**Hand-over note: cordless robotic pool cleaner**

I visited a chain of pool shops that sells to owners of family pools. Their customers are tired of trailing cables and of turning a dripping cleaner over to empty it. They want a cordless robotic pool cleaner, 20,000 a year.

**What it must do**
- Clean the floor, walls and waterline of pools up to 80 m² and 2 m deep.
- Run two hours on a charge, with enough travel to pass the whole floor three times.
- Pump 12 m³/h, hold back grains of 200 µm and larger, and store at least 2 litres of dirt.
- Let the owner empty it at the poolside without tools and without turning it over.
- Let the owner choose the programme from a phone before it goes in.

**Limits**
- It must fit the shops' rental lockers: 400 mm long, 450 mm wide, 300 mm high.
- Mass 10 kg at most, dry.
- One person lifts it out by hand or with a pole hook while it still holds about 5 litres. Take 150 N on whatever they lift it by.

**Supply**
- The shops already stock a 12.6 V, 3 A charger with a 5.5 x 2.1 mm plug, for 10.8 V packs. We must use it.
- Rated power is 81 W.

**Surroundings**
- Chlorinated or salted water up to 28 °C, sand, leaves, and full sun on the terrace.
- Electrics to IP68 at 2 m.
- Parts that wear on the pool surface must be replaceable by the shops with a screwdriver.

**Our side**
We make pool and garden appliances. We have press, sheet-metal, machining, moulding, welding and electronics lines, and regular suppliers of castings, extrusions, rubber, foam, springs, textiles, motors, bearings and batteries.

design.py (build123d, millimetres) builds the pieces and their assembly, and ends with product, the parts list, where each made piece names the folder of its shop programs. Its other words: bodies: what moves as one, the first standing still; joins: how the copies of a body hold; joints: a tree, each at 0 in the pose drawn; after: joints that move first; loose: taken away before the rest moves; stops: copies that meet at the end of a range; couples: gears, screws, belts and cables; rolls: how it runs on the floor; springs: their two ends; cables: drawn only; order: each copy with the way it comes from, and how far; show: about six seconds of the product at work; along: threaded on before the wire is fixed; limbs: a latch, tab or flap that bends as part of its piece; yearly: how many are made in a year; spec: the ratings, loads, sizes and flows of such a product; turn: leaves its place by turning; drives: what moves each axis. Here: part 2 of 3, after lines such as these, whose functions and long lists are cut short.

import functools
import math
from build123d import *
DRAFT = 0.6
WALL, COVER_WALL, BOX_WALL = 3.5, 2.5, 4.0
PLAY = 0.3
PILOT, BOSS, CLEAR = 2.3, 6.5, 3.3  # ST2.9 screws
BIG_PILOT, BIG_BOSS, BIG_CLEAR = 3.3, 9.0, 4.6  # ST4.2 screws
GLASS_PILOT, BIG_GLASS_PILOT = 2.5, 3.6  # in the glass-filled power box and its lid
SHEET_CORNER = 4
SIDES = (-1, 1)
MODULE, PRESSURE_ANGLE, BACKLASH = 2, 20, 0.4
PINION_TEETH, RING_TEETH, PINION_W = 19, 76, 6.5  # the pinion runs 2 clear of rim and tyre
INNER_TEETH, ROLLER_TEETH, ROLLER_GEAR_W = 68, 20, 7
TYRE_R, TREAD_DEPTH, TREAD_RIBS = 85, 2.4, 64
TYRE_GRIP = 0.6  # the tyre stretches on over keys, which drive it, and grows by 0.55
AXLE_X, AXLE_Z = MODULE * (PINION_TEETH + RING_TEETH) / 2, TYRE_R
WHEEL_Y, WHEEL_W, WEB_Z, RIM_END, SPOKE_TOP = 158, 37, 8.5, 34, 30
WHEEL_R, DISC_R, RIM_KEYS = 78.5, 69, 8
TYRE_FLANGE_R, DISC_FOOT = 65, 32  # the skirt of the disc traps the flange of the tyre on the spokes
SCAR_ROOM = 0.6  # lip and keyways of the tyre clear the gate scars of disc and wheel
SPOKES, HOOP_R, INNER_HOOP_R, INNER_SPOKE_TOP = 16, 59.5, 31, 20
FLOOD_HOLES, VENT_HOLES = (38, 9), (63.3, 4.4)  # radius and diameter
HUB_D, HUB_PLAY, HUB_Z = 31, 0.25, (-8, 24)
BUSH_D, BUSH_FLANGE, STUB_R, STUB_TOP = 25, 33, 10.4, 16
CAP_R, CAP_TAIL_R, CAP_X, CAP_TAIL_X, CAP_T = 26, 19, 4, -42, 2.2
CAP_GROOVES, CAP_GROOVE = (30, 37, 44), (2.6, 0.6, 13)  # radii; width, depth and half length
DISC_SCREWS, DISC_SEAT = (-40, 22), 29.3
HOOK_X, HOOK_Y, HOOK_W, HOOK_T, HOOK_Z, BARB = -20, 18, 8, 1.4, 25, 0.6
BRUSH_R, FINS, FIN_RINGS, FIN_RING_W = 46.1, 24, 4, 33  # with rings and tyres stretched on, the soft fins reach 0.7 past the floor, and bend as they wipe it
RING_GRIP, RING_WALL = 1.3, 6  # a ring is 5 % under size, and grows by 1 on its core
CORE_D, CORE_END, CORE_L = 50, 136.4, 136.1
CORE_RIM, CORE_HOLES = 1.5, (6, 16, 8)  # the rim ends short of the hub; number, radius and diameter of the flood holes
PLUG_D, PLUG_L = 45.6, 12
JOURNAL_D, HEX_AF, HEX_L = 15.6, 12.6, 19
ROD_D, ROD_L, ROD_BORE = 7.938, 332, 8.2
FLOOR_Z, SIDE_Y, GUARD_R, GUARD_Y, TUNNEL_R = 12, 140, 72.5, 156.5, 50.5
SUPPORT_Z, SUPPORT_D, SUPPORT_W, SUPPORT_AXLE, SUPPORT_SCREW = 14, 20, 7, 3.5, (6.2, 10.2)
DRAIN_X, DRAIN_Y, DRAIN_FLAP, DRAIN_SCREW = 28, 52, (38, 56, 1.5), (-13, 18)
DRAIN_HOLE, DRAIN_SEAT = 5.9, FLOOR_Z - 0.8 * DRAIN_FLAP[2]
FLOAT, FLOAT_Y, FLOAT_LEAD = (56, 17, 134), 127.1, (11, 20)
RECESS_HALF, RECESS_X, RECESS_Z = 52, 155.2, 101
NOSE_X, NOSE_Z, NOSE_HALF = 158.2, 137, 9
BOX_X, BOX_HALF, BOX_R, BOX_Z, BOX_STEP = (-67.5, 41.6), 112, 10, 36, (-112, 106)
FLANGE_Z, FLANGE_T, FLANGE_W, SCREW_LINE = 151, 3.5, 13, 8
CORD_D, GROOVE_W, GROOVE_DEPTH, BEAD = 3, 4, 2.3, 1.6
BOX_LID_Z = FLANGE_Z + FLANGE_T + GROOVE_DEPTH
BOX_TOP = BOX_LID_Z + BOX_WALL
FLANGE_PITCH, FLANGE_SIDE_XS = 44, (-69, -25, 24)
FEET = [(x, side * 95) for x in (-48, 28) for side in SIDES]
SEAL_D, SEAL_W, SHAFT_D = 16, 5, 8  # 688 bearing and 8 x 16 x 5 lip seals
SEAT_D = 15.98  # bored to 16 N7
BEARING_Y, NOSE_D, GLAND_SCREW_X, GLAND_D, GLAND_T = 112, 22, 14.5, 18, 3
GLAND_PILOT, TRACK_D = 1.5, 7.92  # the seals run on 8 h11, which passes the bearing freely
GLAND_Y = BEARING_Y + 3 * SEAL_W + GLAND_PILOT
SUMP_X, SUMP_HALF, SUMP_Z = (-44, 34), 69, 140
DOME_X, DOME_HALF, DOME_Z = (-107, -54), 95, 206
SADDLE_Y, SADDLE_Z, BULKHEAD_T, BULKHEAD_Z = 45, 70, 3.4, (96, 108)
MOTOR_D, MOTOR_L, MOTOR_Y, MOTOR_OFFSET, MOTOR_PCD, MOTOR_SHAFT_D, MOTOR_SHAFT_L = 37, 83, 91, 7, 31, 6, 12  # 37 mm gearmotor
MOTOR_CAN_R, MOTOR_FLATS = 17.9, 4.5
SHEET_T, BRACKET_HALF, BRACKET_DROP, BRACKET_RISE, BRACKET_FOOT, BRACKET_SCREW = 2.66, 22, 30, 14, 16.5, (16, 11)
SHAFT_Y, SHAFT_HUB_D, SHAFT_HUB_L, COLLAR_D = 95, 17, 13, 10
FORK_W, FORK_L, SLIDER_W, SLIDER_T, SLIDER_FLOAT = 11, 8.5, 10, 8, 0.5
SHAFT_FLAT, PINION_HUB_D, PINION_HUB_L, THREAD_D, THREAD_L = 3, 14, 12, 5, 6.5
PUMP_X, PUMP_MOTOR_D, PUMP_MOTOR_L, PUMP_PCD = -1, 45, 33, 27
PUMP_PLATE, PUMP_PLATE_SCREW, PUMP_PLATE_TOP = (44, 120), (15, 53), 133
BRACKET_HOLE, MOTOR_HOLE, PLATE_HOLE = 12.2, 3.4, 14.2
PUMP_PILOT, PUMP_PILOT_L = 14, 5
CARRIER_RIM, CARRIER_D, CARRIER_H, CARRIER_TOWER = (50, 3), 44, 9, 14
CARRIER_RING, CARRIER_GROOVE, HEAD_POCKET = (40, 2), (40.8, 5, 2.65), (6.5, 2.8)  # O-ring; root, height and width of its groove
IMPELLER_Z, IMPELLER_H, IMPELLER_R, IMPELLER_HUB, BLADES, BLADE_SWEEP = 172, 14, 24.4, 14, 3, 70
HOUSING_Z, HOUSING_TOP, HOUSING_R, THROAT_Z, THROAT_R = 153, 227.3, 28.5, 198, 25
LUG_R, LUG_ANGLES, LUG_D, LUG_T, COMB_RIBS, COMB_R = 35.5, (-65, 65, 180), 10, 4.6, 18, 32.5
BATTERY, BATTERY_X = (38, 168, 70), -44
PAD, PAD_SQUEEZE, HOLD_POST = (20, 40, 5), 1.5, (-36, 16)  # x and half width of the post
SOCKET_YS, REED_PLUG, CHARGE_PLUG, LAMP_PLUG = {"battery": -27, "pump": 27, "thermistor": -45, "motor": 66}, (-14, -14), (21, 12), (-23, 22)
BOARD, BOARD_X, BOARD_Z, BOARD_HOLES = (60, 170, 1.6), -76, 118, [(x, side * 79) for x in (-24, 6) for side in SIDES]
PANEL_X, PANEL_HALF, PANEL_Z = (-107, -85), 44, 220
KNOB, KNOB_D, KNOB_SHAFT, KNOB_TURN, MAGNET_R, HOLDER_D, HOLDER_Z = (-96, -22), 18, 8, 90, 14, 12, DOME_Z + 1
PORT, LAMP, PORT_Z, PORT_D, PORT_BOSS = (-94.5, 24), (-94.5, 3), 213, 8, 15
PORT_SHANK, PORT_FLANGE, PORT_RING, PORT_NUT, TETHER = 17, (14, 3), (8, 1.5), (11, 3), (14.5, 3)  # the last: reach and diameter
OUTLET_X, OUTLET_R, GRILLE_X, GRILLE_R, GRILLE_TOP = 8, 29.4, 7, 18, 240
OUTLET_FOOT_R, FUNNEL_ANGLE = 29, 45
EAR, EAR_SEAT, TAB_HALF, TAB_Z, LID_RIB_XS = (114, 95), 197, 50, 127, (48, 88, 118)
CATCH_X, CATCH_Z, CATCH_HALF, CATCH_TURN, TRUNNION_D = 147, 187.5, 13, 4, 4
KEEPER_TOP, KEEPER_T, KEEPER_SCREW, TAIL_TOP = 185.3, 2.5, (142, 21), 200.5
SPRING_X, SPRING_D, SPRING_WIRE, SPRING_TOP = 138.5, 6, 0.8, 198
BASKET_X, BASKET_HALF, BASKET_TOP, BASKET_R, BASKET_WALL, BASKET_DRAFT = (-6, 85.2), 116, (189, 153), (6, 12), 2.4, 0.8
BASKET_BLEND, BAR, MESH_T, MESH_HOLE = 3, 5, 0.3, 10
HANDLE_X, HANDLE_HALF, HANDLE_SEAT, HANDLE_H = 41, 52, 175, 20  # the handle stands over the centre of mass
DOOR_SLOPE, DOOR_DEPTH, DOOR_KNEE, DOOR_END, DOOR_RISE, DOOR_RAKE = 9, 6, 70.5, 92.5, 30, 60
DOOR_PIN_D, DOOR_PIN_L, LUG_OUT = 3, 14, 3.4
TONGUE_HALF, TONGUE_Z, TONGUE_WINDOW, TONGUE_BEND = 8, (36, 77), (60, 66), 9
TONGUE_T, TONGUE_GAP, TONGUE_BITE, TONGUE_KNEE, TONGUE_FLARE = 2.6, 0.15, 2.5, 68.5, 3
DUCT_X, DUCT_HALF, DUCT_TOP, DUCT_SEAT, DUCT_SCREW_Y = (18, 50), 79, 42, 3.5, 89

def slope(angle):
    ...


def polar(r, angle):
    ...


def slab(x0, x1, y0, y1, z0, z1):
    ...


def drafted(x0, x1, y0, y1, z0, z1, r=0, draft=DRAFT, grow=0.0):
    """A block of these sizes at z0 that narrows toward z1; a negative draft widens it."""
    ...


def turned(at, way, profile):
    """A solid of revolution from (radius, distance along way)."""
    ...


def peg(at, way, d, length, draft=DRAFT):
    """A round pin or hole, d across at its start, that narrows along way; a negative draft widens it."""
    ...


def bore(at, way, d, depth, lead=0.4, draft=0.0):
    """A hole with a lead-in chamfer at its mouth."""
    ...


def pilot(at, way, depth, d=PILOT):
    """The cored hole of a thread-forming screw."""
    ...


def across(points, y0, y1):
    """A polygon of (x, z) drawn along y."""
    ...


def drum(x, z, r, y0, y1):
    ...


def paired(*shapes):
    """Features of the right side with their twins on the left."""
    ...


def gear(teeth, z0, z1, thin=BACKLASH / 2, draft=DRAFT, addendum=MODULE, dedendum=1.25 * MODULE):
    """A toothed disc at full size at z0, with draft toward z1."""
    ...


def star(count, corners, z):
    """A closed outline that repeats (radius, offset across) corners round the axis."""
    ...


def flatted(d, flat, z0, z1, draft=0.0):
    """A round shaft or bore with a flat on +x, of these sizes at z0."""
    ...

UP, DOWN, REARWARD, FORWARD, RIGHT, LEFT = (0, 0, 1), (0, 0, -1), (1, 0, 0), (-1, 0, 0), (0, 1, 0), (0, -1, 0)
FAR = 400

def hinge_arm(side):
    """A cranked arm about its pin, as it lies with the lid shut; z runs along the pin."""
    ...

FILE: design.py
def make_right_hinge_arm():
    return hinge_arm(1)


def make_left_hinge_arm():
    return hinge_arm(-1)


def make_lid_catch():
    """A rocker about its trunnions: the button lies in the roof, the hook under the nose of the tub."""
    hook = NOSE_Z - PLAY
    outer = [(131, TAIL_TOP), (136.8, TAIL_TOP), (136.8, 208.4), (144, 201.6), (151, 194), (153.8, 186), (162.6, TAB_Z)]
    inner = [(160, TAB_Z), (RECESS_X + 1, hook - 2), (RECESS_X + 1, hook), (NOSE_X + 0.6, hook), (151.4, 185), (148, 186.5), (145.6, 191), (143, SPRING_TOP), (131, SPRING_TOP)]
    with BuildPart() as catch:
        with BuildSketch():
            Polygon(*[(x - CATCH_X, z - CATCH_Z) for x, z in (outer + inner)[::-1]], align=None)
        extrude(amount=CATCH_HALF, both=True, taper=DRAFT)
        add([peg((0, 0, 0), way, TRUNNION_D + 0.3, CATCH_HALF + 4.5) for way in (UP, DOWN)])
        add([peg((x - CATCH_X, z - CATCH_Z, way[2] * -CATCH_HALF), way, d, CATCH_HALF - 1.2) for x, z, d in ((140.4, 201.4, 2.6), (148.6, 192, 3)) for way in (UP, DOWN)], mode=Mode.SUBTRACT)
        add(peg((SPRING_X - CATCH_X, SPRING_TOP - CATCH_Z + 0.5, 0), LEFT, 4, 2.5, 5))
    return catch.part


def make_catch_keeper():
    """Traps the trunnions, seats the spring and stops the button."""
    x, y = KEEPER_SCREW
    stop = SPRING_TOP - (CATCH_X - 131.2) * slope(CATCH_TURN) - 0.1
    with BuildPart() as keeper:
        add(drafted(130, CATCH_X + 2.5, -y - 5, y + 5, KEEPER_TOP - KEEPER_T, KEEPER_TOP, 3))
        add(drafted(130.6, 133.2, -6, 6, KEEPER_TOP, stop))
        add(peg((SPRING_X, 0, KEEPER_TOP), UP, 4, 2.5, 5))
        add(paired(peg((x, y, KEEPER_TOP), DOWN, CLEAR, KEEPER_T, 0)), mode=Mode.SUBTRACT)
        add(slab(CATCH_X - 3.5, 160, -CATCH_HALF - 0.5, CATCH_HALF + 0.5, 170, 195), mode=Mode.SUBTRACT)
    return keeper.part


def make_catch_spring():
    with BuildPart() as spring:
        with BuildSketch():
            Circle(SPRING_D / 2)
            Circle(SPRING_D / 2 - SPRING_WIRE, mode=Mode.SUBTRACT)
        extrude(amount=SPRING_TOP - KEEPER_TOP)
    return spring.part


# Wheels and brushes


def rim_keys(grow=0.0, deeper=0.0):
    return [Rot(0, 0, 360 * k / RIM_KEYS) * drafted(WHEEL_R - 3, WHEEL_R + 1.2 + deeper, -2, 2, WEB_Z, RIM_END, grow=grow) for k in range(RIM_KEYS)]


def bush_r(z):
    """The running face of the wheel bush, which has the draft of the hub."""
    return BUSH_D / 2 + (z - HUB_Z[0]) * slope(DRAFT)


def make_wheel():
    web_top, thin, lean = WEB_Z + WALL, WEB_Z + 1.8, (RIM_END - WEB_Z) * slope(DRAFT)
    with BuildPart() as wheel:
        # web, rim and hub
        with BuildSketch(Plane.XZ):
            Polygon((HUB_D / 2 - 1, WEB_Z), (WHEEL_R, WEB_Z), (WHEEL_R - lean, RIM_END), (WHEEL_R - 3.4, RIM_END), (WHEEL_R - 3.7, thin), (HOOP_R + 5, thin), (HOOP_R + 3, web_top), (HUB_D / 2 - 1, web_top), align=None)
            Polygon((0, HUB_Z[0]), (HUB_D / 2 - 0.2, HUB_Z[0]), (HUB_D / 2, WEB_Z), (HUB_D / 2 - 0.2, HUB_Z[1]), (0, HUB_Z[1]), align=None)
        revolve(axis=Axis.Z)
        add(rim_keys())
        # spokes and bosses behind the disc
        for start, end, foot, top in ((HUB_D / 2 - 1, HOOP_R, web_top, INNER_SPOKE_TOP), (INNER_HOOP_R + 4, HOOP_R, web_top, SPOKE_TOP), (HOOP_R, WHEEL_R - 1.5, thin, SPOKE_TOP)):
            add([Rot(0, 0, 360 * (k + 0.5) / SPOKES) * drafted(start, end, -1.1, 1.1, foot, top) for k in range(SPOKES)])
        for r, top in ((HOOP_R, SPOKE_TOP), (INNER_HOOP_R, INNER_SPOKE_TOP)):
            add(turned((0, 0, 0), UP, [(r - 1.3, web_top), (r + 1.3, web_top), (r + 1.1, top), (r - 1.1, top)]))
        add([peg((x, 0, DISC_SEAT), DOWN, BOSS, DISC_SEAT - web_top, -DRAFT) for x in DISC_SCREWS])
        add([pilot((x, 0, DISC_SEAT), DOWN, DISC_SEAT - web_top) for x in DISC_SCREWS], mode=Mode.SUBTRACT)
        add(bore((0, 0, HUB_Z[1]), DOWN, 2 * bush_r(HUB_Z[1]) + HUB_PLAY, HUB_Z[1] - HUB_Z[0], 0.6, DRAFT), mode=Mode.SUBTRACT)
        # water comes in and air goes out through the web
        for (r, d), spokes in ((FLOOD_HOLES, range(1, SPOKES, 2)), (VENT_HOLES, range(SPOKES))):
            add([peg((*polar(r, 360 * k / SPOKES), WEB_Z), UP, d, WALL, -DRAFT) for k in spokes], mode=Mode.SUBTRACT)
        # ring with outer teeth for the pinion
        add(gear(RING_TEETH, WEB_Z, 0) - gear(INNER_TEETH, WEB_Z, 0, -BACKLASH / 2, -DRAFT, 1.25 * MODULE, 0.9 * MODULE))
    return wheel.part


def make_tyre():
    root, bead = TYRE_R - TREAD_DEPTH, WHEEL_R - TYRE_GRIP
    tread = lambda z, loss: star(TREAD_RIBS, [(root - loss, -3 + loss), (TYRE_R - loss, -2.2 + loss), (TYRE_R - loss, 2.2 - loss), (root - loss, 3 - loss)], z)
    lean, lip = (WHEEL_W - WEB_Z) * slope(DRAFT), DISC_R + SCAR_ROOM
    flange = [(lip + COVER_WALL, RIM_END), (lip + COVER_WALL - 0.1, SPOKE_TOP), (TYRE_FLANGE_R, SPOKE_TOP), (TYRE_FLANGE_R + 0.1, DISC_FOOT), (lip - 0.1, DISC_FOOT)]
    with BuildPart() as tyre:
        add(Solid.make_loft([tread(WEB_Z, 0), tread(WHEEL_W, lean)], ruled=True))
        with BuildSketch(Plane.XZ):
            Polygon((0, WEB_Z), (bead + 0.5, WEB_Z), (bead, WEB_Z + 0.8), (bead - lean, RIM_END), *flange, (lip, WHEEL_W), (0, WHEEL_W), align=None)
            Polygon((root - 2.5, WHEEL_W), (TYRE_R + 1, WHEEL_W - 4.5), (TYRE_R + 1, WHEEL_W), align=None)
        revolve(axis=Axis.Z, mode=Mode.SUBTRACT)
        add(rim_keys(0.1, SCAR_ROOM), mode=Mode.SUBTRACT)
    return tyre.part


def make_wheel_bush():
    """Sits on the ribs of the stub axle; its flange keeps the wheel on."""
    low, end, top = HUB_Z[0], STUB_TOP, HUB_Z[1] + PLAY
    grip_r = lambda z: STUB_R + 0.15 - (z + WHEEL_Y - SIDE_Y) * slope(DRAFT)
    with BuildPart() as bush:
        with BuildSketch(Plane.XZ):
            Polygon(
                (grip_r(low) + 0.5, low), (BUSH_D / 2 - 0.5, low), (bush_r(low + 0.6), low + 0.6), (bush_r(top), top), (BUSH_FLANGE / 2, top), (BUSH_FLANGE / 2, top + COVER_WALL),
                (bush_r(top) - COVER_WALL, top + COVER_WALL), (bush_r(end) - COVER_WALL, end + COVER_WALL), (BIG_CLEAR / 2, end + COVER_WALL), (BIG_CLEAR / 2, end), (grip_r(end), end), (grip_r(low), low + 0.6), align=None,
            )
        revolve(axis=Axis.Z)
        # keys beside two ribs keep it from turning under its screw
        add(paired(*(drafted(x - 1.8, x + 1.8, 1.15, 3.2, end, low + 1) for x in (0.8 - STUB_R, STUB_R - 0.8))))
    return bush.part


def oval(z0, z1, grow=0.0):
    """The outline of the wheel cap."""
    with BuildSketch() as egg:
        with BuildLine():
            Spline((CAP_X + CAP_R + grow, 0), (CAP_X - 8, CAP_R + grow), (CAP_TAIL_X, CAP_TAIL_R + grow), (CAP_TAIL_X - CAP_TAIL_R - grow, 0), tangents=[(0, 1), (0, -1)])
            mirror(about=Plane.XZ)
        make_face()
    return Solid.extrude(Pos(0, 0, z0) * egg.face(), (0, 0, z1 - z0))


def hook_slots():
    return paired(drafted(HOOK_X - HOOK_W / 2 - 0.5, HOOK_X + HOOK_W / 2 + 0.5, HOOK_Y - 3, HOOK_Y + 0.1, HOOK_Z, WHEEL_W, draft=-DRAFT))


def disc_wells():
    return [turned((x, 0, DISC_SEAT), UP, [(0, 0), (CLEAR / 2, 0), (CLEAR / 2, 2.3), (3.3, 2.3), (3.4, 8), (0, 8)]) for x in DISC_SCREWS]


def make_wheel_disc():
    floor = WHEEL_W - CAP_T
    with BuildPart() as disc:
        with BuildSketch(Plane.XZ):
            Polygon(
                (0, WHEEL_W - 3), (DISC_R - 2.6, WHEEL_W - 3), (DISC_R - 2.4, DISC_FOOT), (DISC_R, DISC_FOOT), (DISC_R - 0.1, WHEEL_W - 0.8),
                (DISC_R - 1, WHEEL_W - 0.1), (DISC_R - 5, WHEEL_W - 0.1), (DISC_R - 5.6, WHEEL_W + 0.3), (0, WHEEL_W + 0.3), align=None,
            )
        revolve(axis=Axis.Z)
        add(oval(floor - 2.2, floor + 1, 2.6))
        # wells for the screws and sleeves for the hooks of the cap
        add([peg((x, 0, DISC_SEAT), UP, 10.5, 4, -DRAFT) for x in DISC_SCREWS])
        add(paired(drafted(HOOK_X - 6.5, HOOK_X + 6.5, HOOK_Y - 5, HOOK_Y + 2.1, HOOK_Z, floor - 1, draft=-DRAFT)))
        add([oval(floor, WHEEL_W + 1, 0.5), *disc_wells(), *hook_slots()], mode=Mode.SUBTRACT)
    return disc.part


def make_wheel_cap():
    floor = WHEEL_W - CAP_T
    with BuildPart() as cap:
        add(oval(floor, WHEEL_W + 0.6))
        chamfer(cap.edges().group_by(Axis.Z)[-1], 0.6)
        width, depth, half = CAP_GROOVE
        grooves = [turned((CAP_X, 0, WHEEL_W + 0.6), DOWN, [(r - width / 2, 0), (r + width / 2, 0), (r + width / 2 - depth, depth), (r - width / 2 + depth, depth)]) for r in CAP_GROOVES]
        add([groove & slab(-FAR, CAP_X, -half, half, 0, FAR) for groove in grooves], mode=Mode.SUBTRACT)
        # snap hooks, whose 45 degree backs let go when the cap is pried up
        with BuildSketch(Plane.YZ.offset(HOOK_X)):
            Polygon((HOOK_Y - HOOK_T, floor), (HOOK_Y - HOOK_T + 0.15, HOOK_Z - 3), (HOOK_Y - 0.4, HOOK_Z - 3), (HOOK_Y + 0.1 + BARB, HOOK_Z - 1), (HOOK_Y + 0.1 + BARB, HOOK_Z - 0.05 - BARB), (HOOK_Y, HOOK_Z + 0.05), (HOOK_Y, floor), align=None)
            mirror(about=Plane.YZ)
        extrude(amount=HOOK_W / 2, both=True)
    return cap.part


def toothed_wheel(teeth, hub_d, width):
    """A moulded gear: rim and hub on a web at z = 0."""
    rim = MODULE * (teeth / 2 - 1.25) - 2.6
    return gear(teeth, 0, width) - turned((0, 0, WALL), UP, [(hub_d / 2, 0), (rim, 0), (rim + 0.2, width), (hub_d / 2 - 0.2, width)])


def make_pinion():
    flat = SHAFT_FLAT + 0.03
    with BuildPart() as pinion:
        add([toothed_wheel(PINION_TEETH, PINION_HUB_D, PINION_W), peg((0, 0, WALL), UP, PINION_HUB_D, PINION_HUB_L - WALL)])
        # two flats carry the torque
        middle = PINION_HUB_L / 2
        add([peg((0, 0, middle), way, TRACK_D + 0.1, middle, -DRAFT) & drafted(-flat, flat, -FAR, FAR, middle, middle + way[2] * middle, draft=-DRAFT) for way in (UP, DOWN)], mode=Mode.SUBTRACT)
    return pinion.part


def hexagon(af, z0, z1, draft=DRAFT):
    """A hexagon of af across flats at z0 that narrows toward z1."""
    corner = lambda size: [(size / math.sqrt(3), 0)]
    return Solid.make_loft([star(6, corner(af), z0), star(6, corner(af - 2 * abs(z1 - z0) * slope(draft)), z1)], ruled=True)


def make_roller_gear():
    """Its shank runs in the side plate and plugs into the brush core."""
    shoulder = CORE_END - WHEEL_Y
    with BuildPart() as wheel:
        add(toothed_wheel(ROLLER_TEETH, 14, ROLLER_GEAR_W))
        add(peg((0, 0, 0), DOWN, JOURNAL_D + 0.1, -shoulder))
        add(hexagon(HEX_AF - 0.2, shoulder, shoulder - HEX_L))
        chamfer(wheel.edges().group_by(Axis.Z)[0], 0.6)
        add([bore((0, 0, ROLLER_GEAR_W), DOWN, ROD_BORE + 0.2, ROLLER_GEAR_W, draft=DRAFT), bore((0, 0, shoulder - HEX_L), UP, ROD_BORE + 0.8, HEX_L - shoulder, draft=DRAFT)], mode=Mode.SUBTRACT)
    return wheel.part


def core_holes():
    """Water comes in and air goes out through the web of a brush core, and between its rim and the side plate."""
    count, r, d = CORE_HOLES
    return [peg((*polar(r, 360 * k / count), -HEX_L - 1), DOWN, d, WALL) for k in range(count)]


def make_brush_core():
    """Its outer end is at z = 0."""
    r, web = CORE_D / 2, HEX_L + 1
    with BuildPart() as core:
        with BuildSketch(Plane.XZ):
            Polygon(
                (0, 0), (9.4, 0), (9.7, -web), (r - 3.5, -web), (r - 3.2, -CORE_RIM), (r - 0.8, -CORE_RIM), (r, -CORE_RIM - 0.8), (r, -CORE_L), (PLUG_D / 2 + 0.4, -CORE_L), (PLUG_D / 2, 0.4 - CORE_L),
                (PLUG_D / 2 - PLUG_L * slope(DRAFT), PLUG_L - CORE_L), (r - 2.9, PLUG_L - CORE_L), (r - 3.9, -web - WALL),
                (ROD_BORE / 2, -web - WALL), (ROD_BORE / 2, -web), (0, -web), align=None,
            )
        revolve(axis=Axis.Z)
        add(paired(slab(-1.4, 1.4, r - 1, r + 1.2, -CORE_L, -CORE_RIM - 2)))
        add([hexagon(HEX_AF, 0, -web), *core_holes()], mode=Mode.SUBTRACT)
    return core.part


def make_brush_plug():
    """Pressed into the inner end of a core, which it bears on the rod."""
    r, hub, hole, lean = PLUG_D / 2 + 0.04, ROD_BORE / 2 + COVER_WALL, ROD_BORE / 2, PLUG_L * slope(DRAFT)
    with BuildPart() as plug:
        with BuildSketch(Plane.XZ):
            Polygon(
                (hole + 0.8, 0), (r, 0), (r - lean, PLUG_L - 0.5), (r - lean - 0.4, PLUG_L), (r - COVER_WALL + lean, PLUG_L), (r - COVER_WALL, COVER_WALL), (hub + lean, COVER_WALL),
                (hub, PLUG_L), (hole + 0.8, PLUG_L), (hole + lean / 2, PLUG_L - 1), (hole, PLUG_L / 2), (hole + lean / 2, 1), align=None,
            )
        revolve(axis=Axis.Z)
    return plug.part


def make_fin_ring():
    """The keyways lie a quarter pitch off the fins, so that rings turned end for end are staggered."""
    r, loss = CORE_D / 2 - RING_GRIP, FIN_RING_W * slope(DRAFT)
    fins = lambda z, less: star(FINS, [(r + RING_WALL - less, -1.4 + less), (BRUSH_R - less, -1 + less), (BRUSH_R - less, 1 - less), (r + RING_WALL - less, 1.4 - less)], z).rotate(Axis.Z, 90 / FINS)
    with BuildPart() as ring:
        add(Solid.make_loft([fins(0, 0), fins(FIN_RING_W, loss)], ruled=True))
        add(bore((0, 0, 0), UP, 2 * (r + loss / 2 + 0.1), FIN_RING_W, 0.6, DRAFT), mode=Mode.SUBTRACT)
        add(drafted(-1.8, 1.8, -CORE_D / 2 - 1.6, CORE_D / 2 + 1.6, 0, FIN_RING_W), mode=Mode.SUBTRACT)
    return ring.part


def make_brush_rod():
    with BuildPart() as rod:
        Cylinder(ROD_D / 2, ROD_L)
    return rod.part


def make_support_wheel():
    r, half, axle = SUPPORT_D / 2, SUPPORT_W / 2, SUPPORT_AXLE / 2
    with BuildPart() as wheel:
        with BuildSketch(Plane.XZ):
            Polygon((0, 0), (r, 0), (r - 0.2, half - 0.8), (r - 1, half), (r - 2.4, half), (r - 2.6, 0.8), (axle + 0.7, 0.8), (axle + 0.6, half), (axle, half), (axle - 0.12, 12), (axle - 0.5, 12.5), (0, 12.5), align=None)
        revolve(axis=Axis.Z)
        mirror(about=Plane.XY)
    return wheel.part


def make_drain_flap():
    """Suction holds it shut; it falls open when the robot is lifted out."""
    length, width, thickness = DRAIN_FLAP
    with BuildPart() as flap:
        with BuildSketch():
            RectangleRounded(length, width, SHEET_CORNER)
            with Locations(*[(DRAIN_SCREW[0], side * DRAIN_SCREW[1]) for side in SIDES]):
                Circle(DRAIN_HOLE / 2, mode=Mode.SUBTRACT)
        extrude(amount=thickness)
    return flap.part


# Power unit

BOX_LEAN = (FLANGE_Z - BOX_Z) * slope(DRAFT)
BOX_RIM = (BOX_STEP[0] - BOX_LEAN, BOX_X[1] + BOX_LEAN, BOX_HALF + BOX_LEAN, BOX_R + BOX_LEAN)  # front, rear, half width and corner of the wall at the flange
BRACKET_Z = AXLE_Z - BRACKET_DROP
BRACKET_SCREWS = [(end * BRACKET_SCREW[0], side * (MOTOR_Y + BRACKET_SCREW[1])) for side in SIDES for end in SIDES]
PLATE_SCREWS = [(PUMP_X + end * PUMP_PLATE_SCREW[0], side * PUMP_PLATE_SCREW[1]) for end in SIDES for side in SIDES]
LUGS = [(PUMP_X + polar(LUG_R, a)[0], polar(LUG_R, a)[1]) for a in LUG_ANGLES]
MOTOR_HOLES = [polar(MOTOR_PCD / 2, a) for a in (30, 150, 210, 330)]
PUMP_HOLES = [polar(PUMP_PCD / 2, a) for a in (0, 120, 240)]
MAGNET = (KNOB[0] + MAGNET_R, KNOB[1])  # with the knob at on
REED = (MAGNET[0], MAGNET[1] + 5)  # the magnet stands over one blade, off the dead spot in the middle


def flange_screws():
    front, rear, half, r = BOX_RIM
    ends = [(x, k * FLANGE_PITCH) for x in (front - SCREW_LINE, rear + SCREW_LINE) for k in range(-2, 3)]
    reach = polar(r + SCREW_LINE, 45)[0] - r
    right = [(front - reach, half + reach), (rear + reach, half + reach), *((x, half + SCREW_LINE) for x in FLANGE_SIDE_XS)]
    return ends + [(x, side * y) for x, y in right for side in SIDES]


def box_rim(z0, z1, grow, draft=0.0):
    front, rear, half, r = BOX_RIM
    return drafted(front, rear, -half, half, z0, z1, r, draft, grow)


def box_body(inset=0.0, top=FLANGE_Z):
    """The deep part of the box, and the part that reaches forward over the brush tunnel."""
    whole = drafted(BOX_STEP[0], BOX_X[1], -BOX_HALF, BOX_HALF, BOX_Z, top, BOX_R, -DRAFT, -inset)
    step = BOX_STEP[1] + inset
    notch = across([(-FAR, 0), (BOX_X[0] + inset + BOX_Z * slope(DRAFT), 0), (BOX_X[0] + inset - (step - BOX_Z) * slope(DRAFT), step), (-FAR, step)], -FAR, FAR)
    return whole.cut(notch, slab(-FAR, FAR, -FAR, FAR, 0, BOX_Z + inset))


def nose_bore(d=SEAT_D):
    """Seat for a 688 bearing, against a shoulder, two lip seals and the pilot of the gland."""
    depth = GLAND_Y - BEARING_Y
    return turned((0, GLAND_Y, AXLE_Z), LEFT, [(0, 0), (SEAL_D / 2 + 0.5, 0), (d / 2, SEAL_D / 2 + 0.5 - d / 2), (d / 2, depth), (6, depth), (6, depth + 8), (0, depth + 8)])


def make_power_box(seat_d=SEAT_D):
    floor, step, flange = BOX_Z + BOX_WALL, BOX_STEP[1] + BOX_WALL, FLANGE_Z + FLANGE_T
    with BuildPart() as box:
        add(box_body())
        add(box_rim(flange, FLANGE_Z, FLANGE_W, DRAFT))
        # two beads form the groove of the cord
        add(box_rim(flange, BOX_LID_Z, GROOVE_W - 1 + BEAD))
        add(box_rim(flange, BOX_LID_Z, GROOVE_W - 1) - box_rim(flange, BOX_LID_Z, -1), mode=Mode.SUBTRACT)
        add(box_body(BOX_WALL, BOX_LID_Z), mode=Mode.SUBTRACT)
        add([turned((x, y, BOX_LID_Z), DOWN, [(0, 0), (BOSS / 2, 0), (BOSS / 2 + 0.1, GROOVE_DEPTH + 1), (BOSS / 2, 12), (0, 12)]) for x, y in flange_screws()])
        add([pilot((x, y, BOX_LID_Z), DOWN, 10.5, GLASS_PILOT) for x, y in flange_screws()], mode=Mode.SUBTRACT)
        # noses for the drive shafts
        length = GLAND_Y - BOX_HALF + 1
        add(paired(peg((0, GLAND_Y, AXLE_Z), LEFT, NOSE_D, length, -DRAFT), *(peg((end * GLAND_SCREW_X, GLAND_Y, AXLE_Z), LEFT, BOSS + 1.5, length, -DRAFT) for end in SIDES)))
        add(paired(nose_bore(seat_d), *(pilot((end * GLAND_SCREW_X, GLAND_Y, AXLE_Z), LEFT, GLAND_Y - BOX_HALF - 0.5, GLASS_PILOT) for end in SIDES)), mode=Mode.SUBTRACT)
        # feet, bosses for brackets and board, and a rib under the board
        add(drafted(BOARD_X - BOARD[0] / 2 + 2, BOX_X[0] + 1.5, -1.2, 1.2, step, BOARD_Z))
        add([peg((x, y, FLOOR_Z + WALL), UP, BIG_BOSS, BOX_Z - FLOOR_Z - WALL, -DRAFT) for x, y in FEET])
        add([pilot((x, y, FLOOR_Z + WALL), UP, BOX_Z - FLOOR_Z - WALL, BIG_GLASS_PILOT) for x, y in FEET], mode=Mode.SUBTRACT)
        add(paired(*(drafted(x - 1.5, x + 1.5, MOTOR_Y + 4, BOX_HALF - 2, floor, BRACKET_Z) for x in (-BRACKET_SCREW[0], BRACKET_SCREW[0]))))
        for spots, root, top in ((BRACKET_SCREWS, floor, BRACKET_Z), ([(BOARD_X + x, y) for x, y in BOARD_HOLES], step, BOARD_Z)):
            add([peg((x, y, top), DOWN, BOSS, top - root, -DRAFT) for x, y in spots])
            add([pilot((x, y, top), DOWN, top - root + 0.6, GLASS_PILOT) for x, y in spots], mode=Mode.SUBTRACT)
        add([drafted(BOX_X[1] - 11, BOX_X[1] - 2, 30 * k - 1.5, 30 * k + 1.5, floor, SUMP_Z - 10, draft=0.5) for k in range(-3, 4)])
        # the bay of the battery, whose bulkhead is lower under the pump motor and the leads, and a saddle under each gear motor
        rear, end = BATTERY_X + BATTERY[0] / 2 + PLAY, BATTERY[1] / 2 + PLAY
        add(drafted(rear, rear + BULKHEAD_T, 10 - end, end - 10, floor, BULKHEAD_Z[0], draft=0.5))
        add(paired(drafted(rear + 0.05, rear + BULKHEAD_T - 0.05, -SOCKET_YS["thermistor"] + 6, end - 10.5, floor, BULKHEAD_Z[1], draft=0.5)))
        add(paired(drafted(BOX_X[0] + 1.5, rear - 5, end, end + BULKHEAD_T, floor, BULKHEAD_Z[0], draft=0.5)))
        saddle = drafted(rear + 1, BOX_X[1] - 2, SADDLE_Y - 1.7, SADDLE_Y + 1.7, floor, SADDLE_Z)
        add(paired(saddle - drum(0, AXLE_Z - MOTOR_OFFSET, MOTOR_CAN_R + 0.05, 0, FAR)))
    return box.part


def sump(grow=0.0):
    """The hollow in the box lid that the pump stands in."""
    return drafted(*SUMP_X, -SUMP_HALF, SUMP_HALF, BOX_TOP, SUMP_Z - grow, 14, 1, grow)


def dome(inset=0.0):
    """The air chamber that lifts switch and charging socket to the cover."""
    return drafted(*DOME_X, -DOME_HALF, DOME_HALF, BOX_LID_Z, DOME_Z - inset, 12, DRAFT, -inset)

def port_holes():
    """For socket and lamp, each with the seat of its O-ring."""
    r, seat_r, depth, length = PORT_D / 2 + 0.1, PORT_RING[0] / 2 + 2.1, 0.77 * PORT_RING[1], PORT_Z - DOME_Z + BOX_WALL
    return [turned((*at, PORT_Z), DOWN, [(0, 0), (seat_r, 0), (seat_r, depth), (r + 0.1, depth), (r, length), (0, length)]) for at in (PORT, LAMP)]


def make_box_lid():
    under = SUMP_Z - BOX_WALL
    with BuildPart() as lid:
        add(box_rim(BOX_LID_Z, BOX_TOP, FLANGE_W, DRAFT))
        add([sump(BOX_WALL), dome(), *(peg((*at, PORT_Z), DOWN, PORT_BOSS, PORT_Z - DOME_Z, -DRAFT) for at in (PORT, LAMP))])
        add([sump(), dome(BOX_WALL), *port_holes()], mode=Mode.SUBTRACT)
        add([peg((x, y, BOX_TOP), DOWN, CLEAR, BOX_WALL, 0) for x, y in flange_screws()], mode=Mode.SUBTRACT)
        # collar for the seal carrier
        top = PUMP_PLATE_TOP + CARRIER_H
        add(peg((PUMP_X, 0, SUMP_Z), UP, CARRIER_D + 5.6, top - SUMP_Z))
        add(bore((PUMP_X, 0, under), UP, CARRIER_D + 0.06, top - under, 0.8, DRAFT), mode=Mode.SUBTRACT)
        add([peg((x, y, HOUSING_Z), DOWN, BOSS + 0.5, HOUSING_Z - SUMP_Z, -DRAFT) for x, y in LUGS])
        add([pilot((x, y, HOUSING_Z), DOWN, HOUSING_Z - SUMP_Z - 0.5, GLASS_PILOT) for x, y in LUGS], mode=Mode.SUBTRACT)
        # blind bosses for the pump plate, the post that holds the battery down, and the seat of the reed switch
        add([peg((x, y, PUMP_PLATE_TOP), UP, BOSS, under - PUMP_PLATE_TOP, -DRAFT) for x, y in PLATE_SCREWS])
        add([peg((x, y, SUMP_Z), UP, BOSS + 0.5, 4.5) for x, y in PLATE_SCREWS])
        add([pilot((x, y, PUMP_PLATE_TOP), UP, 9, GLASS_PILOT) for x, y in PLATE_SCREWS], mode=Mode.SUBTRACT)
        x, y = HOLD_POST
        low = BOX_Z + BOX_WALL + BATTERY[2] + PAD[2] - PAD_SQUEEZE
        add([drafted(x - 1.3, x + 1.3, -y, y, under, low), *paired(drafted(x - 7, x + 7, y - 2.8, y - 0.2, under, low))])
        add([drafted(REED[0] + end * 4.3 - 1, REED[0] + end * 4.3 + 1, REED[1] - 9, REED[1] + 9, DOME_Z - BOX_WALL, DOME_Z - BOX_WALL - 3) for end in SIDES])
    return lid.part


def make_gland():
    """Pilots in the seat of the seals and holds them in, and bears the shaft next to the pinion."""
    length, r = GUARD_Y - GLAND_Y, GLAND_D / 2
    with BuildPart() as gland:
        with BuildSketch():
            SlotCenterToCenter(2 * GLAND_SCREW_X, 9)
            Circle(NOSE_D / 2)
        extrude(amount=GLAND_T)
        add(peg((0, 0, GLAND_T), UP, 2 * r + 0.2, length - GLAND_T))
        add(turned((0, 0, 0), DOWN, [(0, 0), (SEAT_D / 2 - 0.03, 0), (SEAT_D / 2 - 0.04, GLAND_PILOT - 0.3), (SEAT_D / 2 - 0.3, GLAND_PILOT), (0, GLAND_PILOT)]))
        add([peg((0, 0, -GLAND_PILOT), UP, 2 * r - 5.4, length + GLAND_PILOT - 4), bore((0, 0, length - 4), UP, TRACK_D + 0.25, 4)], mode=Mode.SUBTRACT)
        with GridLocations(2 * GLAND_SCREW_X, 0, 2, 1):
            Hole(CLEAR / 2)
    return gland.part


def make_seal_carrier():
    """Holds the lip seals in line with the pilot of the pump motor. It lies on the pump plate in heat sink paste, and its top in the water, which takes the motor's 11 W at a rise of 6 K."""
    (rim_d, rim), (root_d, groove, width), r = CARRIER_RIM, CARRIER_GROOVE, CARRIER_D / 2 - 0.05
    floor, tower, seal, pilot_r = CARRIER_TOWER - 2 * SEAL_W - 0.5, NOSE_D / 2, SEAL_D / 2, PUMP_PILOT / 2
    with BuildPart() as carrier:
        with BuildSketch(Plane.XZ):
            Polygon(
                (pilot_r + 0.4, 0), (rim_d / 2, 0), (rim_d / 2, rim), (r, rim), (r, groove), (root_d / 2, groove), (root_d / 2, groove + width), (r, groove + width), (r, CARRIER_H - 0.5), (r - 0.5, CARRIER_H),
                (tower, CARRIER_H), (tower, CARRIER_TOWER - 0.5), (tower - 0.5, CARRIER_TOWER), (seal + 0.5, CARRIER_TOWER), (seal, CARRIER_TOWER - 0.5), (seal, floor), (pilot_r, floor), (pilot_r, 0.4), align=None,
            )
        revolve(axis=Axis.Z)
        add([peg((x, y, 0), UP, *HEAD_POCKET, 0) for x, y in PUMP_HOLES], mode=Mode.SUBTRACT)
    return carrier.part


SHAFT_SEAT = WHEEL_Y - SHAFT_Y  # where the flats for the pinion begin
SHAFT_SHOULDER = SHAFT_SEAT + PINION_HUB_L
SHAFT_L = SHAFT_SHOULDER + THREAD_L
SHAFT_COLLAR = BEARING_Y - SHAFT_Y
RELIEF_D, RELIEF_W = 3.8, 1.5


def make_drive_shaft():
    """Its fork takes the slider on the shaft of the gear motor."""
    hub, r, tip, step = SHAFT_HUB_D / 2, TRACK_D / 2, THREAD_D / 2, SHAFT_COLLAR + SEAL_W
    with BuildPart() as shaft:
        with BuildSketch(Plane.XZ):
            Polygon(
                (0, 0), (hub - 0.3, 0), (hub, 0.3), (hub, SHAFT_HUB_L), (COLLAR_D / 2, SHAFT_HUB_L), (COLLAR_D / 2, SHAFT_COLLAR), (SHAFT_D / 2, SHAFT_COLLAR), (SHAFT_D / 2, step), (r, step),
                (r, SHAFT_SHOULDER - 1), (r - 0.4, SHAFT_SHOULDER), (RELIEF_D / 2, SHAFT_SHOULDER), (RELIEF_D / 2, SHAFT_SHOULDER + RELIEF_W), (tip, SHAFT_SHOULDER + RELIEF_W),
                (tip, SHAFT_L - 0.5), (tip - 0.5, SHAFT_L), (0, SHAFT_L), align=None,
            )
        revolve(axis=Axis.Z)
        add([*(Rot(0, 0, a) * slab(SHAFT_FLAT, hub, -hub, hub, SHAFT_SEAT, SHAFT_L) for a in (0, 180)), slab(-FAR, FAR, -FORK_W / 2, FORK_W / 2, 0, FORK_L)], mode=Mode.SUBTRACT)
    return shaft.part


def make_coupling_slider():
    """The middle of an Oldham coupling: it slides along the fork one way and on the flats of the motor shaft the other, so the motor may stand 0.5 off."""
    with BuildPart() as slider:
        with BuildSketch():
            RectangleRounded(SLIDER_W, FORK_W - 0.1, 1)
        extrude(amount=SLIDER_T - 0.4)
        # the lead-in ends in a flat, for the punch
        add(drafted(-SLIDER_W / 2, SLIDER_W / 2, -FORK_W / 2, FORK_W / 2, SLIDER_T - 0.4, SLIDER_T, 1, 45, -0.25))
        with BuildSketch():
            RectangleRounded(MOTOR_FLATS + 0.08, MOTOR_SHAFT_D + 2 * SLIDER_FLOAT, 0.5)
        extrude(amount=SLIDER_T, mode=Mode.SUBTRACT)
    return slider.part


def make_motor_bracket():
    """About the drive shaft; z points outward from the face of the gearmotor, y up."""
    half, t = BRACKET_HALF, SHEET_T
    with BuildPart() as bracket:
        with BuildSketch(Plane.YZ) as angle:
            Polygon((BRACKET_RISE, 0), (BRACKET_RISE, t), (t - BRACKET_DROP, t), (t - BRACKET_DROP, BRACKET_FOOT), (-BRACKET_DROP, BRACKET_FOOT), (-BRACKET_DROP, 0), align=None)
            fillet(angle.vertices().sort_by_distance((-BRACKET_DROP, 0))[0], 2 * t)
            fillet(angle.vertices().sort_by_distance((2 * t - BRACKET_DROP, 2 * t))[0], t)
        extrude(amount=half, both=True)
        Hole(BRACKET_HOLE / 2)
        with Locations(*[(x, y - MOTOR_OFFSET) for x, y in MOTOR_HOLES]):
            Hole(MOTOR_HOLE / 2)
        add([peg((end * BRACKET_SCREW[0], -BRACKET_DROP, BRACKET_SCREW[1]), RIGHT, CLEAR, t, 0) for end in SIDES], mode=Mode.SUBTRACT)
    return bracket.part


def make_pump_plate():
    with BuildPart() as plate:
        with BuildSketch():
            RectangleRounded(*PUMP_PLATE, SHEET_CORNER)
            Circle(PLATE_HOLE / 2, mode=Mode.SUBTRACT)
            with Locations(*PUMP_HOLES, *[(x - PUMP_X, y) for x, y in PLATE_SCREWS]):
                Circle(CLEAR / 2, mode=Mode.SUBTRACT)
        extrude(amount=SHEET_T)
    return plate.part


def helical(a0, a1, r0, r1, z0=0.0, z1=IMPELLER_H):
    """A sector between two angles that winds as the blades of the impeller do."""
    twist = lambda z: BLADE_SWEEP * z / IMPELLER_H
    sections = [Wire.make_polygon([(*polar(r, -a - twist(z)), z) for r, a in ((r0, a0), (r1, a0), (r1, a1), (r0, a1))]) for z in (z0 + (z1 - z0) * k / 6 for k in range(7))]
    return Solid.make_loft(sections)


def under_blades():
    """The room below each blade, up to its middle."""
    def section(start, z):
        lead, end = start + BLADE_SWEEP * z / IMPELLER_H, start + BLADE_SWEEP + 7
        return Wire.make_polygon([(*polar(r, -a), z) for r, a in ((5, lead), (36, lead), (36, end), (5, end))])

    return [Solid.make_loft([section(a, IMPELLER_H * k / 6) for k in range(7)]) for a in range(0, 360, 360 // BLADES)]


def make_impeller():
    """A left-hand axial propeller: turned anticlockwise from above, it lifts the water and tightens its nut."""
    with BuildPart() as impeller:
        add([helical(a - 5.5, a + 5.5, 5.5, IMPELLER_R + 2) for a in range(0, 360, 360 // BLADES)])
        add(peg((0, 0, 0), UP, 2 * IMPELLER_R, IMPELLER_H, 0), mode=Mode.INTERSECT)
        # the hub has draft upward above the blades, and downward below them
        add(peg((0, 0, 0), UP, IMPELLER_HUB, IMPELLER_H))
        add([room & peg((0, 0, 0), UP, IMPELLER_HUB + 0.2, IMPELLER_H, -DRAFT) for room in under_blades()])
        add(flatted(SHAFT_D + 0.36, SHAFT_FLAT + 0.18, 0, IMPELLER_H, DRAFT), mode=Mode.SUBTRACT)
    return impeller.part


def housing_tube(inset=0.0):
    """Only its front leans in, to pass the grip and meet the outlet."""
    r, wall, offset = HOUSING_R - inset, COVER_WALL - inset, OUTLET_X - PUMP_X
    tube = turned((0, 0, 0), UP, [(0, HOUSING_Z), (r, HOUSING_Z), (THROAT_R + wall, HOUSING_TOP), (0, HOUSING_TOP)])
    return tube & turned((offset, 0, 0), UP, [(0, HOUSING_Z), (r + offset + 1, HOUSING_Z), (r + offset, THROAT_Z), (OUTLET_FOOT_R + wall, HOUSING_TOP), (0, HOUSING_TOP)])


def make_pump_housing():
    with BuildPart() as housing:
        add(housing_tube())
        # the comb of ribs that water enters through
        angles = [a for a in range(10, 360, 360 // COMB_RIBS) if all(abs((a - lug + 180) % 360 - 180) > 11 for lug in LUG_ANGLES)]
        add([Rot(0, 0, a) * drafted(HOUSING_R - 2.2, COMB_R, -1.3, 1.3, HOUSING_Z, z) for a in angles for z in (SUMP_Z + 0.5, HOUSING_Z + 14)])
        add([peg((*polar(LUG_R, a), HOUSING_Z), UP, LUG_D, LUG_T + 2) for a in LUG_ANGLES])
        add(paired(Rot(0, 0, 110) * drafted(HOUSING_R - 2.2, COMB_R + 0.4, -1.6, 1.6, HOUSING_Z, THROAT_Z - 2)))
        add([Rot(0, 0, a) * drafted(HOUSING_R - 2, LUG_R - 3, -1.6, 1.6, HOUSING_Z, HOUSING_Z + LUG_T + 1.5) for a in LUG_ANGLES])
        add([turned((*polar(LUG_R, a), HOUSING_Z), UP, [(0, 0), (CLEAR / 2, 0), (CLEAR / 2, LUG_T - 1), (3.2, LUG_T - 1), (3.3, LUG_T + 2), (0, LUG_T + 2)]) for a in LUG_ANGLES], mode=Mode.SUBTRACT)
        add(housing_tube(COVER_WALL), mode=Mode.SUBTRACT)
    return housing.part


KNOB_FOOT = PANEL_Z + 0.4  # the underside of the knob
HOLDER_TOP = PANEL_Z - COVER_WALL
KEY_L = 5
POTTING = 0.6  # epoxy keeps the water off the magnet


def make_switch_knob():
    r = KNOB_D / 2
    with BuildPart() as knob:
        add([peg((0, 0, KNOB_FOOT), UP, KNOB_D, 3.5), drafted(1 - r, r + 2.6, -1.5, 1.5, KNOB_FOOT, KNOB_FOOT + 10)])
        add([peg((0, 0, KNOB_FOOT), DOWN, KNOB_SHAFT + 0.1, KNOB_FOOT - HOLDER_TOP), flatted(KNOB_SHAFT, 3, HOLDER_TOP, HOLDER_TOP - KEY_L, DRAFT)])
        add(turned((0, 0, KNOB_FOOT), UP, [(4.8, 0), (6.8, 0), (6.8, 0.8), (4.8, 0.8)]), mode=Mode.SUBTRACT)  # groove for a 10 x 1.5 O-ring
        add(pilot((0, 0, HOLDER_TOP - KEY_L), UP, 9), mode=Mode.SUBTRACT)
    return knob.part


def make_magnet_holder():
    """Carries the turn of the knob down to the lid of the power box."""
    floor = HOLDER_TOP - KEY_L
    with BuildPart() as holder:
        add(peg((0, 0, HOLDER_TOP), DOWN, HOLDER_D, HOLDER_TOP - HOLDER_Z, -DRAFT))
        add(Rot(0, 0, -45 - KNOB_TURN) * drafted(0, MAGNET_R + 5, -5, 5, HOLDER_Z, HOLDER_Z + 4.2 + POTTING, 4.5))
        add(bore((*polar(MAGNET_R, -45 - KNOB_TURN), HOLDER_Z), UP, 6.3, 3 + POTTING, 0.2), mode=Mode.SUBTRACT)
        add([peg((0, 0, HOLDER_Z), UP, HOLDER_D - 2.8, floor - 2.5 - HOLDER_Z), peg((0, 0, floor), DOWN, CLEAR, 2.5, 0), flatted(KNOB_SHAFT + 0.15, 3.08, HOLDER_TOP, floor, DRAFT)], mode=Mode.SUBTRACT)
    return holder.part


def make_port_cap():
    """Its tail slides in a hole of the front cover, where a barb keeps it."""
    reach, d = TETHER
    with BuildPart() as cap:
        with BuildSketch(Plane.XZ):
            Polygon((5.4, 0), (7.5, 0), (7.5, 7), (8.5, 8.5), (8.5, 10), (0, 10), (0, 7), (4.7, 7), (4.7, 0.6), align=None)
        revolve(axis=Axis.Z)
        with BuildSketch(Plane.XY.offset(8.5)):
            SlotCenterPoint((0, reach / 2), (0, reach), d + 2)
        extrude(amount=1.5)
        add(turned((0, reach, 8.5), DOWN, [(0, 0), (d / 2, 0), (d / 2, 14.5), (d / 2 + 0.7, 14.5), (d / 2 - 0.5, 17.5), (0, 17.5)]))
    return cap.part


def make_float():
    """Closed-cell foam beside the basket, which its slope leads in. Flooded, the robot is 2 to 3 N heavier than water, between its axles, and buoyed 7.5 above its centre of mass."""
    length, width, height = FLOAT
    with BuildPart() as block:
        add(drafted(-length / 2, length / 2, -width / 2, width / 2, 0, height, 4))
        inner, foot = -width / 2, height - FLOAT_LEAD[1]
        with BuildSketch(Plane.YZ):
            Polygon((inner, foot), (inner + FLOAT_LEAD[0], height), (inner, height), align=None)
        extrude(amount=length / 2, both=True, mode=Mode.SUBTRACT)
    return block.part


def make_battery_pad():
    with BuildPart() as pad:
        with BuildSketch():
            RectangleRounded(*PAD[:2], SHEET_CORNER)
        extrude(amount=PAD[2])
    return pad.part


def make_main_board():
    with BuildPart() as board:
        with BuildSketch():
            Rectangle(*BOARD[:2])
            with Locations(*BOARD_HOLES):
                Circle(1.6, mode=Mode.SUBTRACT)
        extrude(amount=BOARD[2])
    return board.part


# Basket

TOP_RAKE = math.degrees(math.atan2(BASKET_TOP[0] - BASKET_TOP[1], BASKET_X[1] - BASKET_X[0]))
DOOR_SHUT = Rot(0, -DOOR_SLOPE, 0)


def basket_top(x, inset=0.0):
    return BASKET_TOP[0] - (x - BASKET_X[0]) * slope(TOP_RAKE) - inset / math.cos(math.radians(TOP_RAKE))


def under_basket_top(inset=0.0):
    return across([(-20, -20), (100, -20), (100, basket_top(100, inset)), (-20, basket_top(-20, inset))], -FAR, FAR)


def basket_body(inset=0.0):
    walls = drafted(*BASKET_X, -BASKET_HALF, BASKET_HALF, -5, 200, BASKET_R, BASKET_DRAFT, 5 * slope(BASKET_DRAFT) - inset)
    return walls & under_basket_top(inset)


def rear_wall(z):
    return BASKET_X[1] - z * slope(BASKET_DRAFT)


def door_side(lift=0.0, half=FAR, rise=DOOR_RISE):
    """All that lies on the door's side of the rim of the basket, as the door lies flat."""
    knee = DOOR_KNEE - lift * slope(DOOR_RAKE / 2)
    return across([(-40, -60), (140, -60), (140, rise + lift), (knee + rise / slope(DOOR_RAKE), rise + lift), (knee, lift), (-40, lift)], -half, half)


def basket_windows():
    """The mesh windows of the front, rear, right side and top."""
    def columns(half, count):
        pitch = (2 * half + BAR) / count
        return [(k * pitch - half, (k + 1) * pitch - half - BAR) for k in range(count)]

    front = [slab(-20, 5, y0, y1, z0, z1) for y0, y1 in columns(104, 4) for z0, z1 in ((15, 92), (92 + BAR, 176))]
    rear = [slab(75, 100, y0, y1, 54, 142) - slab(70, 110, -TONGUE_HALF - 5, TONGUE_HALF + 5, 40, 88) for y0, y1 in columns(98, 4)]
    rows = [[(3, 18), (64, 26), (71, 41), (71, 69), (3, 69)], [(3, 69 + BAR), (71, 69 + BAR), (71, 119), (3, 119)], [(3, 119 + BAR), (71, 119 + BAR), (71, basket_top(71, 9)), (3, basket_top(3, 9))]]
    side = [across(row, 106, 130) for row in rows]
    top = [slab(x0, x1, y0, y1, 140, 200) for y0, y1 in columns(100, 4) for x0, x1 in ((6, HANDLE_X - 8), (HANDLE_X + 8, 73))]
    return front, rear, side, [window - under_basket_top(BASKET_WALL + 1) for window in top]


def door_pin_bore(d):
    return peg((0, BASKET_HALF + LUG_OUT, 0), LEFT, d, DOOR_PIN_L + 0.5, 0)


def knuckle_room():
    """The notch that the door turns in, and the hollows of the lugs."""
    half = BASKET_HALF + PLAY
    return [drum(0, 0, 3.9, -half, half), *paired(drafted(-3.2, 3.2, BASKET_HALF - 8, half, 0, 13.6))]


def handle_wells():
    return paired(turned((HANDLE_X, HANDLE_HALF, HANDLE_SEAT), DOWN, [(0, 0), (CLEAR / 2, 0), (CLEAR / 2, 3), (3, 3), (3.12, 14), (0, 14)]))


def make_basket_frame():
    rear, bite = rear_wall(TONGUE_WINDOW[0]), TONGUE_GAP + TONGUE_BITE
    front, back, side, top = basket_windows()
    with BuildPart() as frame:
        add(basket_body())
        fillet(frame.faces().sort_by(Axis.Z)[-1].edges(), BASKET_BLEND)
        add([basket_body(BASKET_WALL), DOOR_SHUT * door_side(PLAY)], mode=Mode.SUBTRACT)
        add([*front, *back, *paired(*side), *top], mode=Mode.SUBTRACT)
        # lugs for the pins of the door
        outer = BASKET_HALF + LUG_OUT
        add(paired(drafted(-5.5, 5.5, BASKET_HALF - 4.6, outer, 0, 16, 1) - DOOR_SHUT * door_side(PLAY, BASKET_HALF + PLAY) - basket_body(BASKET_WALL)))
        add(paired(drum(0, 0, 4.5, BASKET_HALF + PLAY, outer - 0.1) & slab(-9, 9, 0, FAR, -9, 2)))
        add([*paired(door_pin_bore(DOOR_PIN_D + 0.3)), *knuckle_room()], mode=Mode.SUBTRACT)
        # nose for the tongue, between two guards
        add(across([(rear - 1, TONGUE_WINDOW[0] + PLAY), (rear + bite, TONGUE_WINDOW[1] - 1.5), (rear + bite, TONGUE_WINDOW[1] - 0.3), (rear - 1, TONGUE_WINDOW[1] - 0.2)], -4, 4))
        add(paired(across([(rear - 1, 48), (rear + 2.8, 54), (rear + 2.8, 72), (rear - 1.4, 86)], TONGUE_HALF + 1, TONGUE_HALF + 3)))
        # seats for the handle
        add(paired(peg((HANDLE_X, HANDLE_HALF, HANDLE_SEAT), DOWN, 9, HANDLE_SEAT - basket_top(HANDLE_X + 5), -DRAFT) - basket_body(BASKET_WALL)))
        add(handle_wells(), mode=Mode.SUBTRACT)
        # the mesh lies on the core of the mould, and the bars are moulded over it
        add(meshes(), mode=Mode.SUBTRACT)
    return frame.part


def mesh_panel(points, holes=()):
    """Woven 180 micron mesh, drawn as a plain sheet."""
    with BuildPart() as panel:
        with BuildSketch() as sheet:
            Polygon(*points, align=None)
            fillet(sheet.vertices(), 2)
            for hole in holes:
                with Locations(hole):
                    Circle(MESH_HOLE / 2, mode=Mode.SUBTRACT)
        extrude(amount=MESH_T)
    return panel.part


MESH_ALONG = lambda x: (x - BASKET_X[0]) / math.cos(math.radians(TOP_RAKE))
MESHES = {
    "front": [(-108, 10), (108, 10), (108, 180), (-108, 180)],
    "rear": [(-101, 50), (101, 50), (101, 145), (-101, 145)],
    "side": [(0.3, 15), (66, 22), (73, 37), (73, basket_top(73, 5)), (0.3, basket_top(0.3, 5))],
    "top": [(MESH_ALONG(2), -104), (MESH_ALONG(76), -104), (MESH_ALONG(76), 104), (MESH_ALONG(2), 104)],
}
TOP_MESH_HOLES = [(MESH_ALONG(HANDLE_X), side * HANDLE_HALF) for side in SIDES]


def make_front_mesh():
    return mesh_panel(MESHES["front"])


def make_rear_mesh():
    return mesh_panel(MESHES["rear"])


def make_side_mesh():
    return mesh_panel(MESHES["side"])


def make_top_mesh():
    return mesh_panel(MESHES["top"], TOP_MESH_HOLES)


def mesh_places():
    """Where the panels lie in the basket, flush with the inside of its walls: front, rear, left, right and top."""
    lean, inner, rake = slope(BASKET_DRAFT), BASKET_WALL - MESH_T, Vector(1, 0, -slope(TOP_RAKE))
    planes = [
        ((BASKET_X[0] + inner, 0, 0), RIGHT, (1, 0, -lean)),
        ((BASKET_X[1] - inner, 0, 0), LEFT, (-1, 0, -lean)),
        *(((0, side * (BASKET_HALF - inner) + MESH_T * (side < 0), 0), REARWARD, (0, -1, -side * lean)) for side in SIDES),
        ((BASKET_X[0], 0, basket_top(BASKET_X[0], inner)), rake, (rake.Z, 0, -1)),
    ]
    return [Plane(origin, x_dir=x_dir, z_dir=z_dir).location for origin, x_dir, z_dir in planes]


def meshes():
    panels = make_front_mesh(), make_rear_mesh(), make_side_mesh(), make_side_mesh(), make_top_mesh()
    return [place * panel for place, panel in zip(mesh_places(), panels)]


def make_basket_handle():
    """Its feet are at y = 0."""
    with BuildPart() as handle:
        with BuildSketch() as bow:
            with Locations((0, 0)):
                RectangleRounded(2 * HANDLE_HALF + 4.2, 2 * HANDLE_H, 6)
                RectangleRounded(2 * HANDLE_HALF - 4.2, 2 * HANDLE_H - 8.4, 2, mode=Mode.SUBTRACT)
        extrude(amount=6, both=True, taper=DRAFT)
        split(bisect_by=Plane.XZ, keep=Keep.BOTTOM)
        add([peg((side * HANDLE_HALF, 0, 0), RIGHT, BOSS + 0.5, 13, 0) for side in SIDES])
        add([pilot((side * HANDLE_HALF, 0, 0), RIGHT, 11) for side in SIDES], mode=Mode.SUBTRACT)
    return handle.part


def door_plan(inset=0.0):
    return drafted(2, DOOR_END, -BASKET_HALF, BASKET_HALF, 40, -DOOR_DEPTH, (6, 12), DRAFT, -inset)


def door_inlet(grow=0.0):
    return drafted(DUCT_X[0] + 2, DUCT_X[1] - 2, 2 - DUCT_HALF, DUCT_HALF - 2, -DOOR_DEPTH, DUCT_SEAT, 3, DRAFT, grow)


def tongue_window():
    low, high = ((DOOR_SHUT.inverse() * Pos(BASKET_X[1], 0, z)).position.Z for z in TONGUE_WINDOW)
    return slab(DOOR_END - 2, DOOR_END + 12, -4.5, 4.5, low - PLAY, high)


def make_basket_door():
    x = sum(DUCT_X) / 2
    with BuildPart() as door:
        add((door_plan() & door_side()) - door_side(-DOOR_DEPTH, rise=DOOR_RISE + DOOR_DEPTH))
        add(door_plan(BASKET_WALL) - door_side(BASKET_WALL - DOOR_DEPTH), mode=Mode.SUBTRACT)
        # lip and knuckles along the hinge
        add(across([(-3.6, 0), (-3, -2), (4, -2), (4, 0)], 8 - BASKET_HALF, BASKET_HALF - 8))
        add(paired(drum(0, 0, 3.3, BASKET_HALF - 12, BASKET_HALF), slab(0, 4, BASKET_HALF - 12, BASKET_HALF - 3, -3, 0)))
        add(paired(door_pin_bore(DOOR_PIN_D - 0.08)), mode=Mode.SUBTRACT)
        # collar and bosses for the inlet duct
        add([door_inlet(2.4), *paired(peg((x, DUCT_SCREW_Y, DUCT_SEAT), DOWN, BOSS, DUCT_SEAT + DOOR_DEPTH - 1, -DRAFT))])
        lead_in = drafted(DUCT_X[0] + 2, DUCT_X[1] - 2, 2 - DUCT_HALF, DUCT_HALF - 2, -DOOR_DEPTH, 1 - DOOR_DEPTH, 3, 45, 0.8)
        add([door_inlet(), lead_in, *paired(pilot((x, DUCT_SCREW_Y, DUCT_SEAT), DOWN, 8.2))], mode=Mode.SUBTRACT)
        # snap tongue, whose tip stands off for a finger
        (low, high), knee = TONGUE_Z, TONGUE_KNEE
        face = lambda z: rear_wall(z) + TONGUE_GAP
        outer = [(face(low), low), (face(low) + TONGUE_T, low + 7), (face(knee) + TONGUE_T, knee), (face(high) + TONGUE_FLARE + 1.2, high)]
        add(DOOR_SHUT.inverse() * across([*outer, (face(high) + TONGUE_FLARE, high), (face(knee), knee)], -TONGUE_HALF, TONGUE_HALF))
        add(tongue_window(), mode=Mode.SUBTRACT)
    return door.part


def duct_tube(inset=0.0):
    return drafted(*DUCT_X, -DUCT_HALF, DUCT_HALF, DUCT_SEAT, DUCT_TOP, 5, DRAFT, -inset)


def make_inlet_duct():
    x = sum(DUCT_X) / 2
    with BuildPart() as duct:
        add(duct_tube())
        with BuildSketch(Plane.XY.offset(DUCT_SEAT)):
            with Locations((x, 0)):
                RectangleRounded(DUCT_X[1] - DUCT_X[0] + 6, 2 * DUCT_HALF + 8, 7)
                SlotCenterToCenter(2 * DUCT_SCREW_Y, 12, rotation=90)
                with GridLocations(0, 2 * DUCT_SCREW_Y, 1, 2):
                    Circle(CLEAR / 2, mode=Mode.SUBTRACT)
        extrude(amount=2.4)
        add(duct_tube(2), mode=Mode.SUBTRACT)
    return duct.part


FLAP_ROOT = DUCT_X[0] + 6
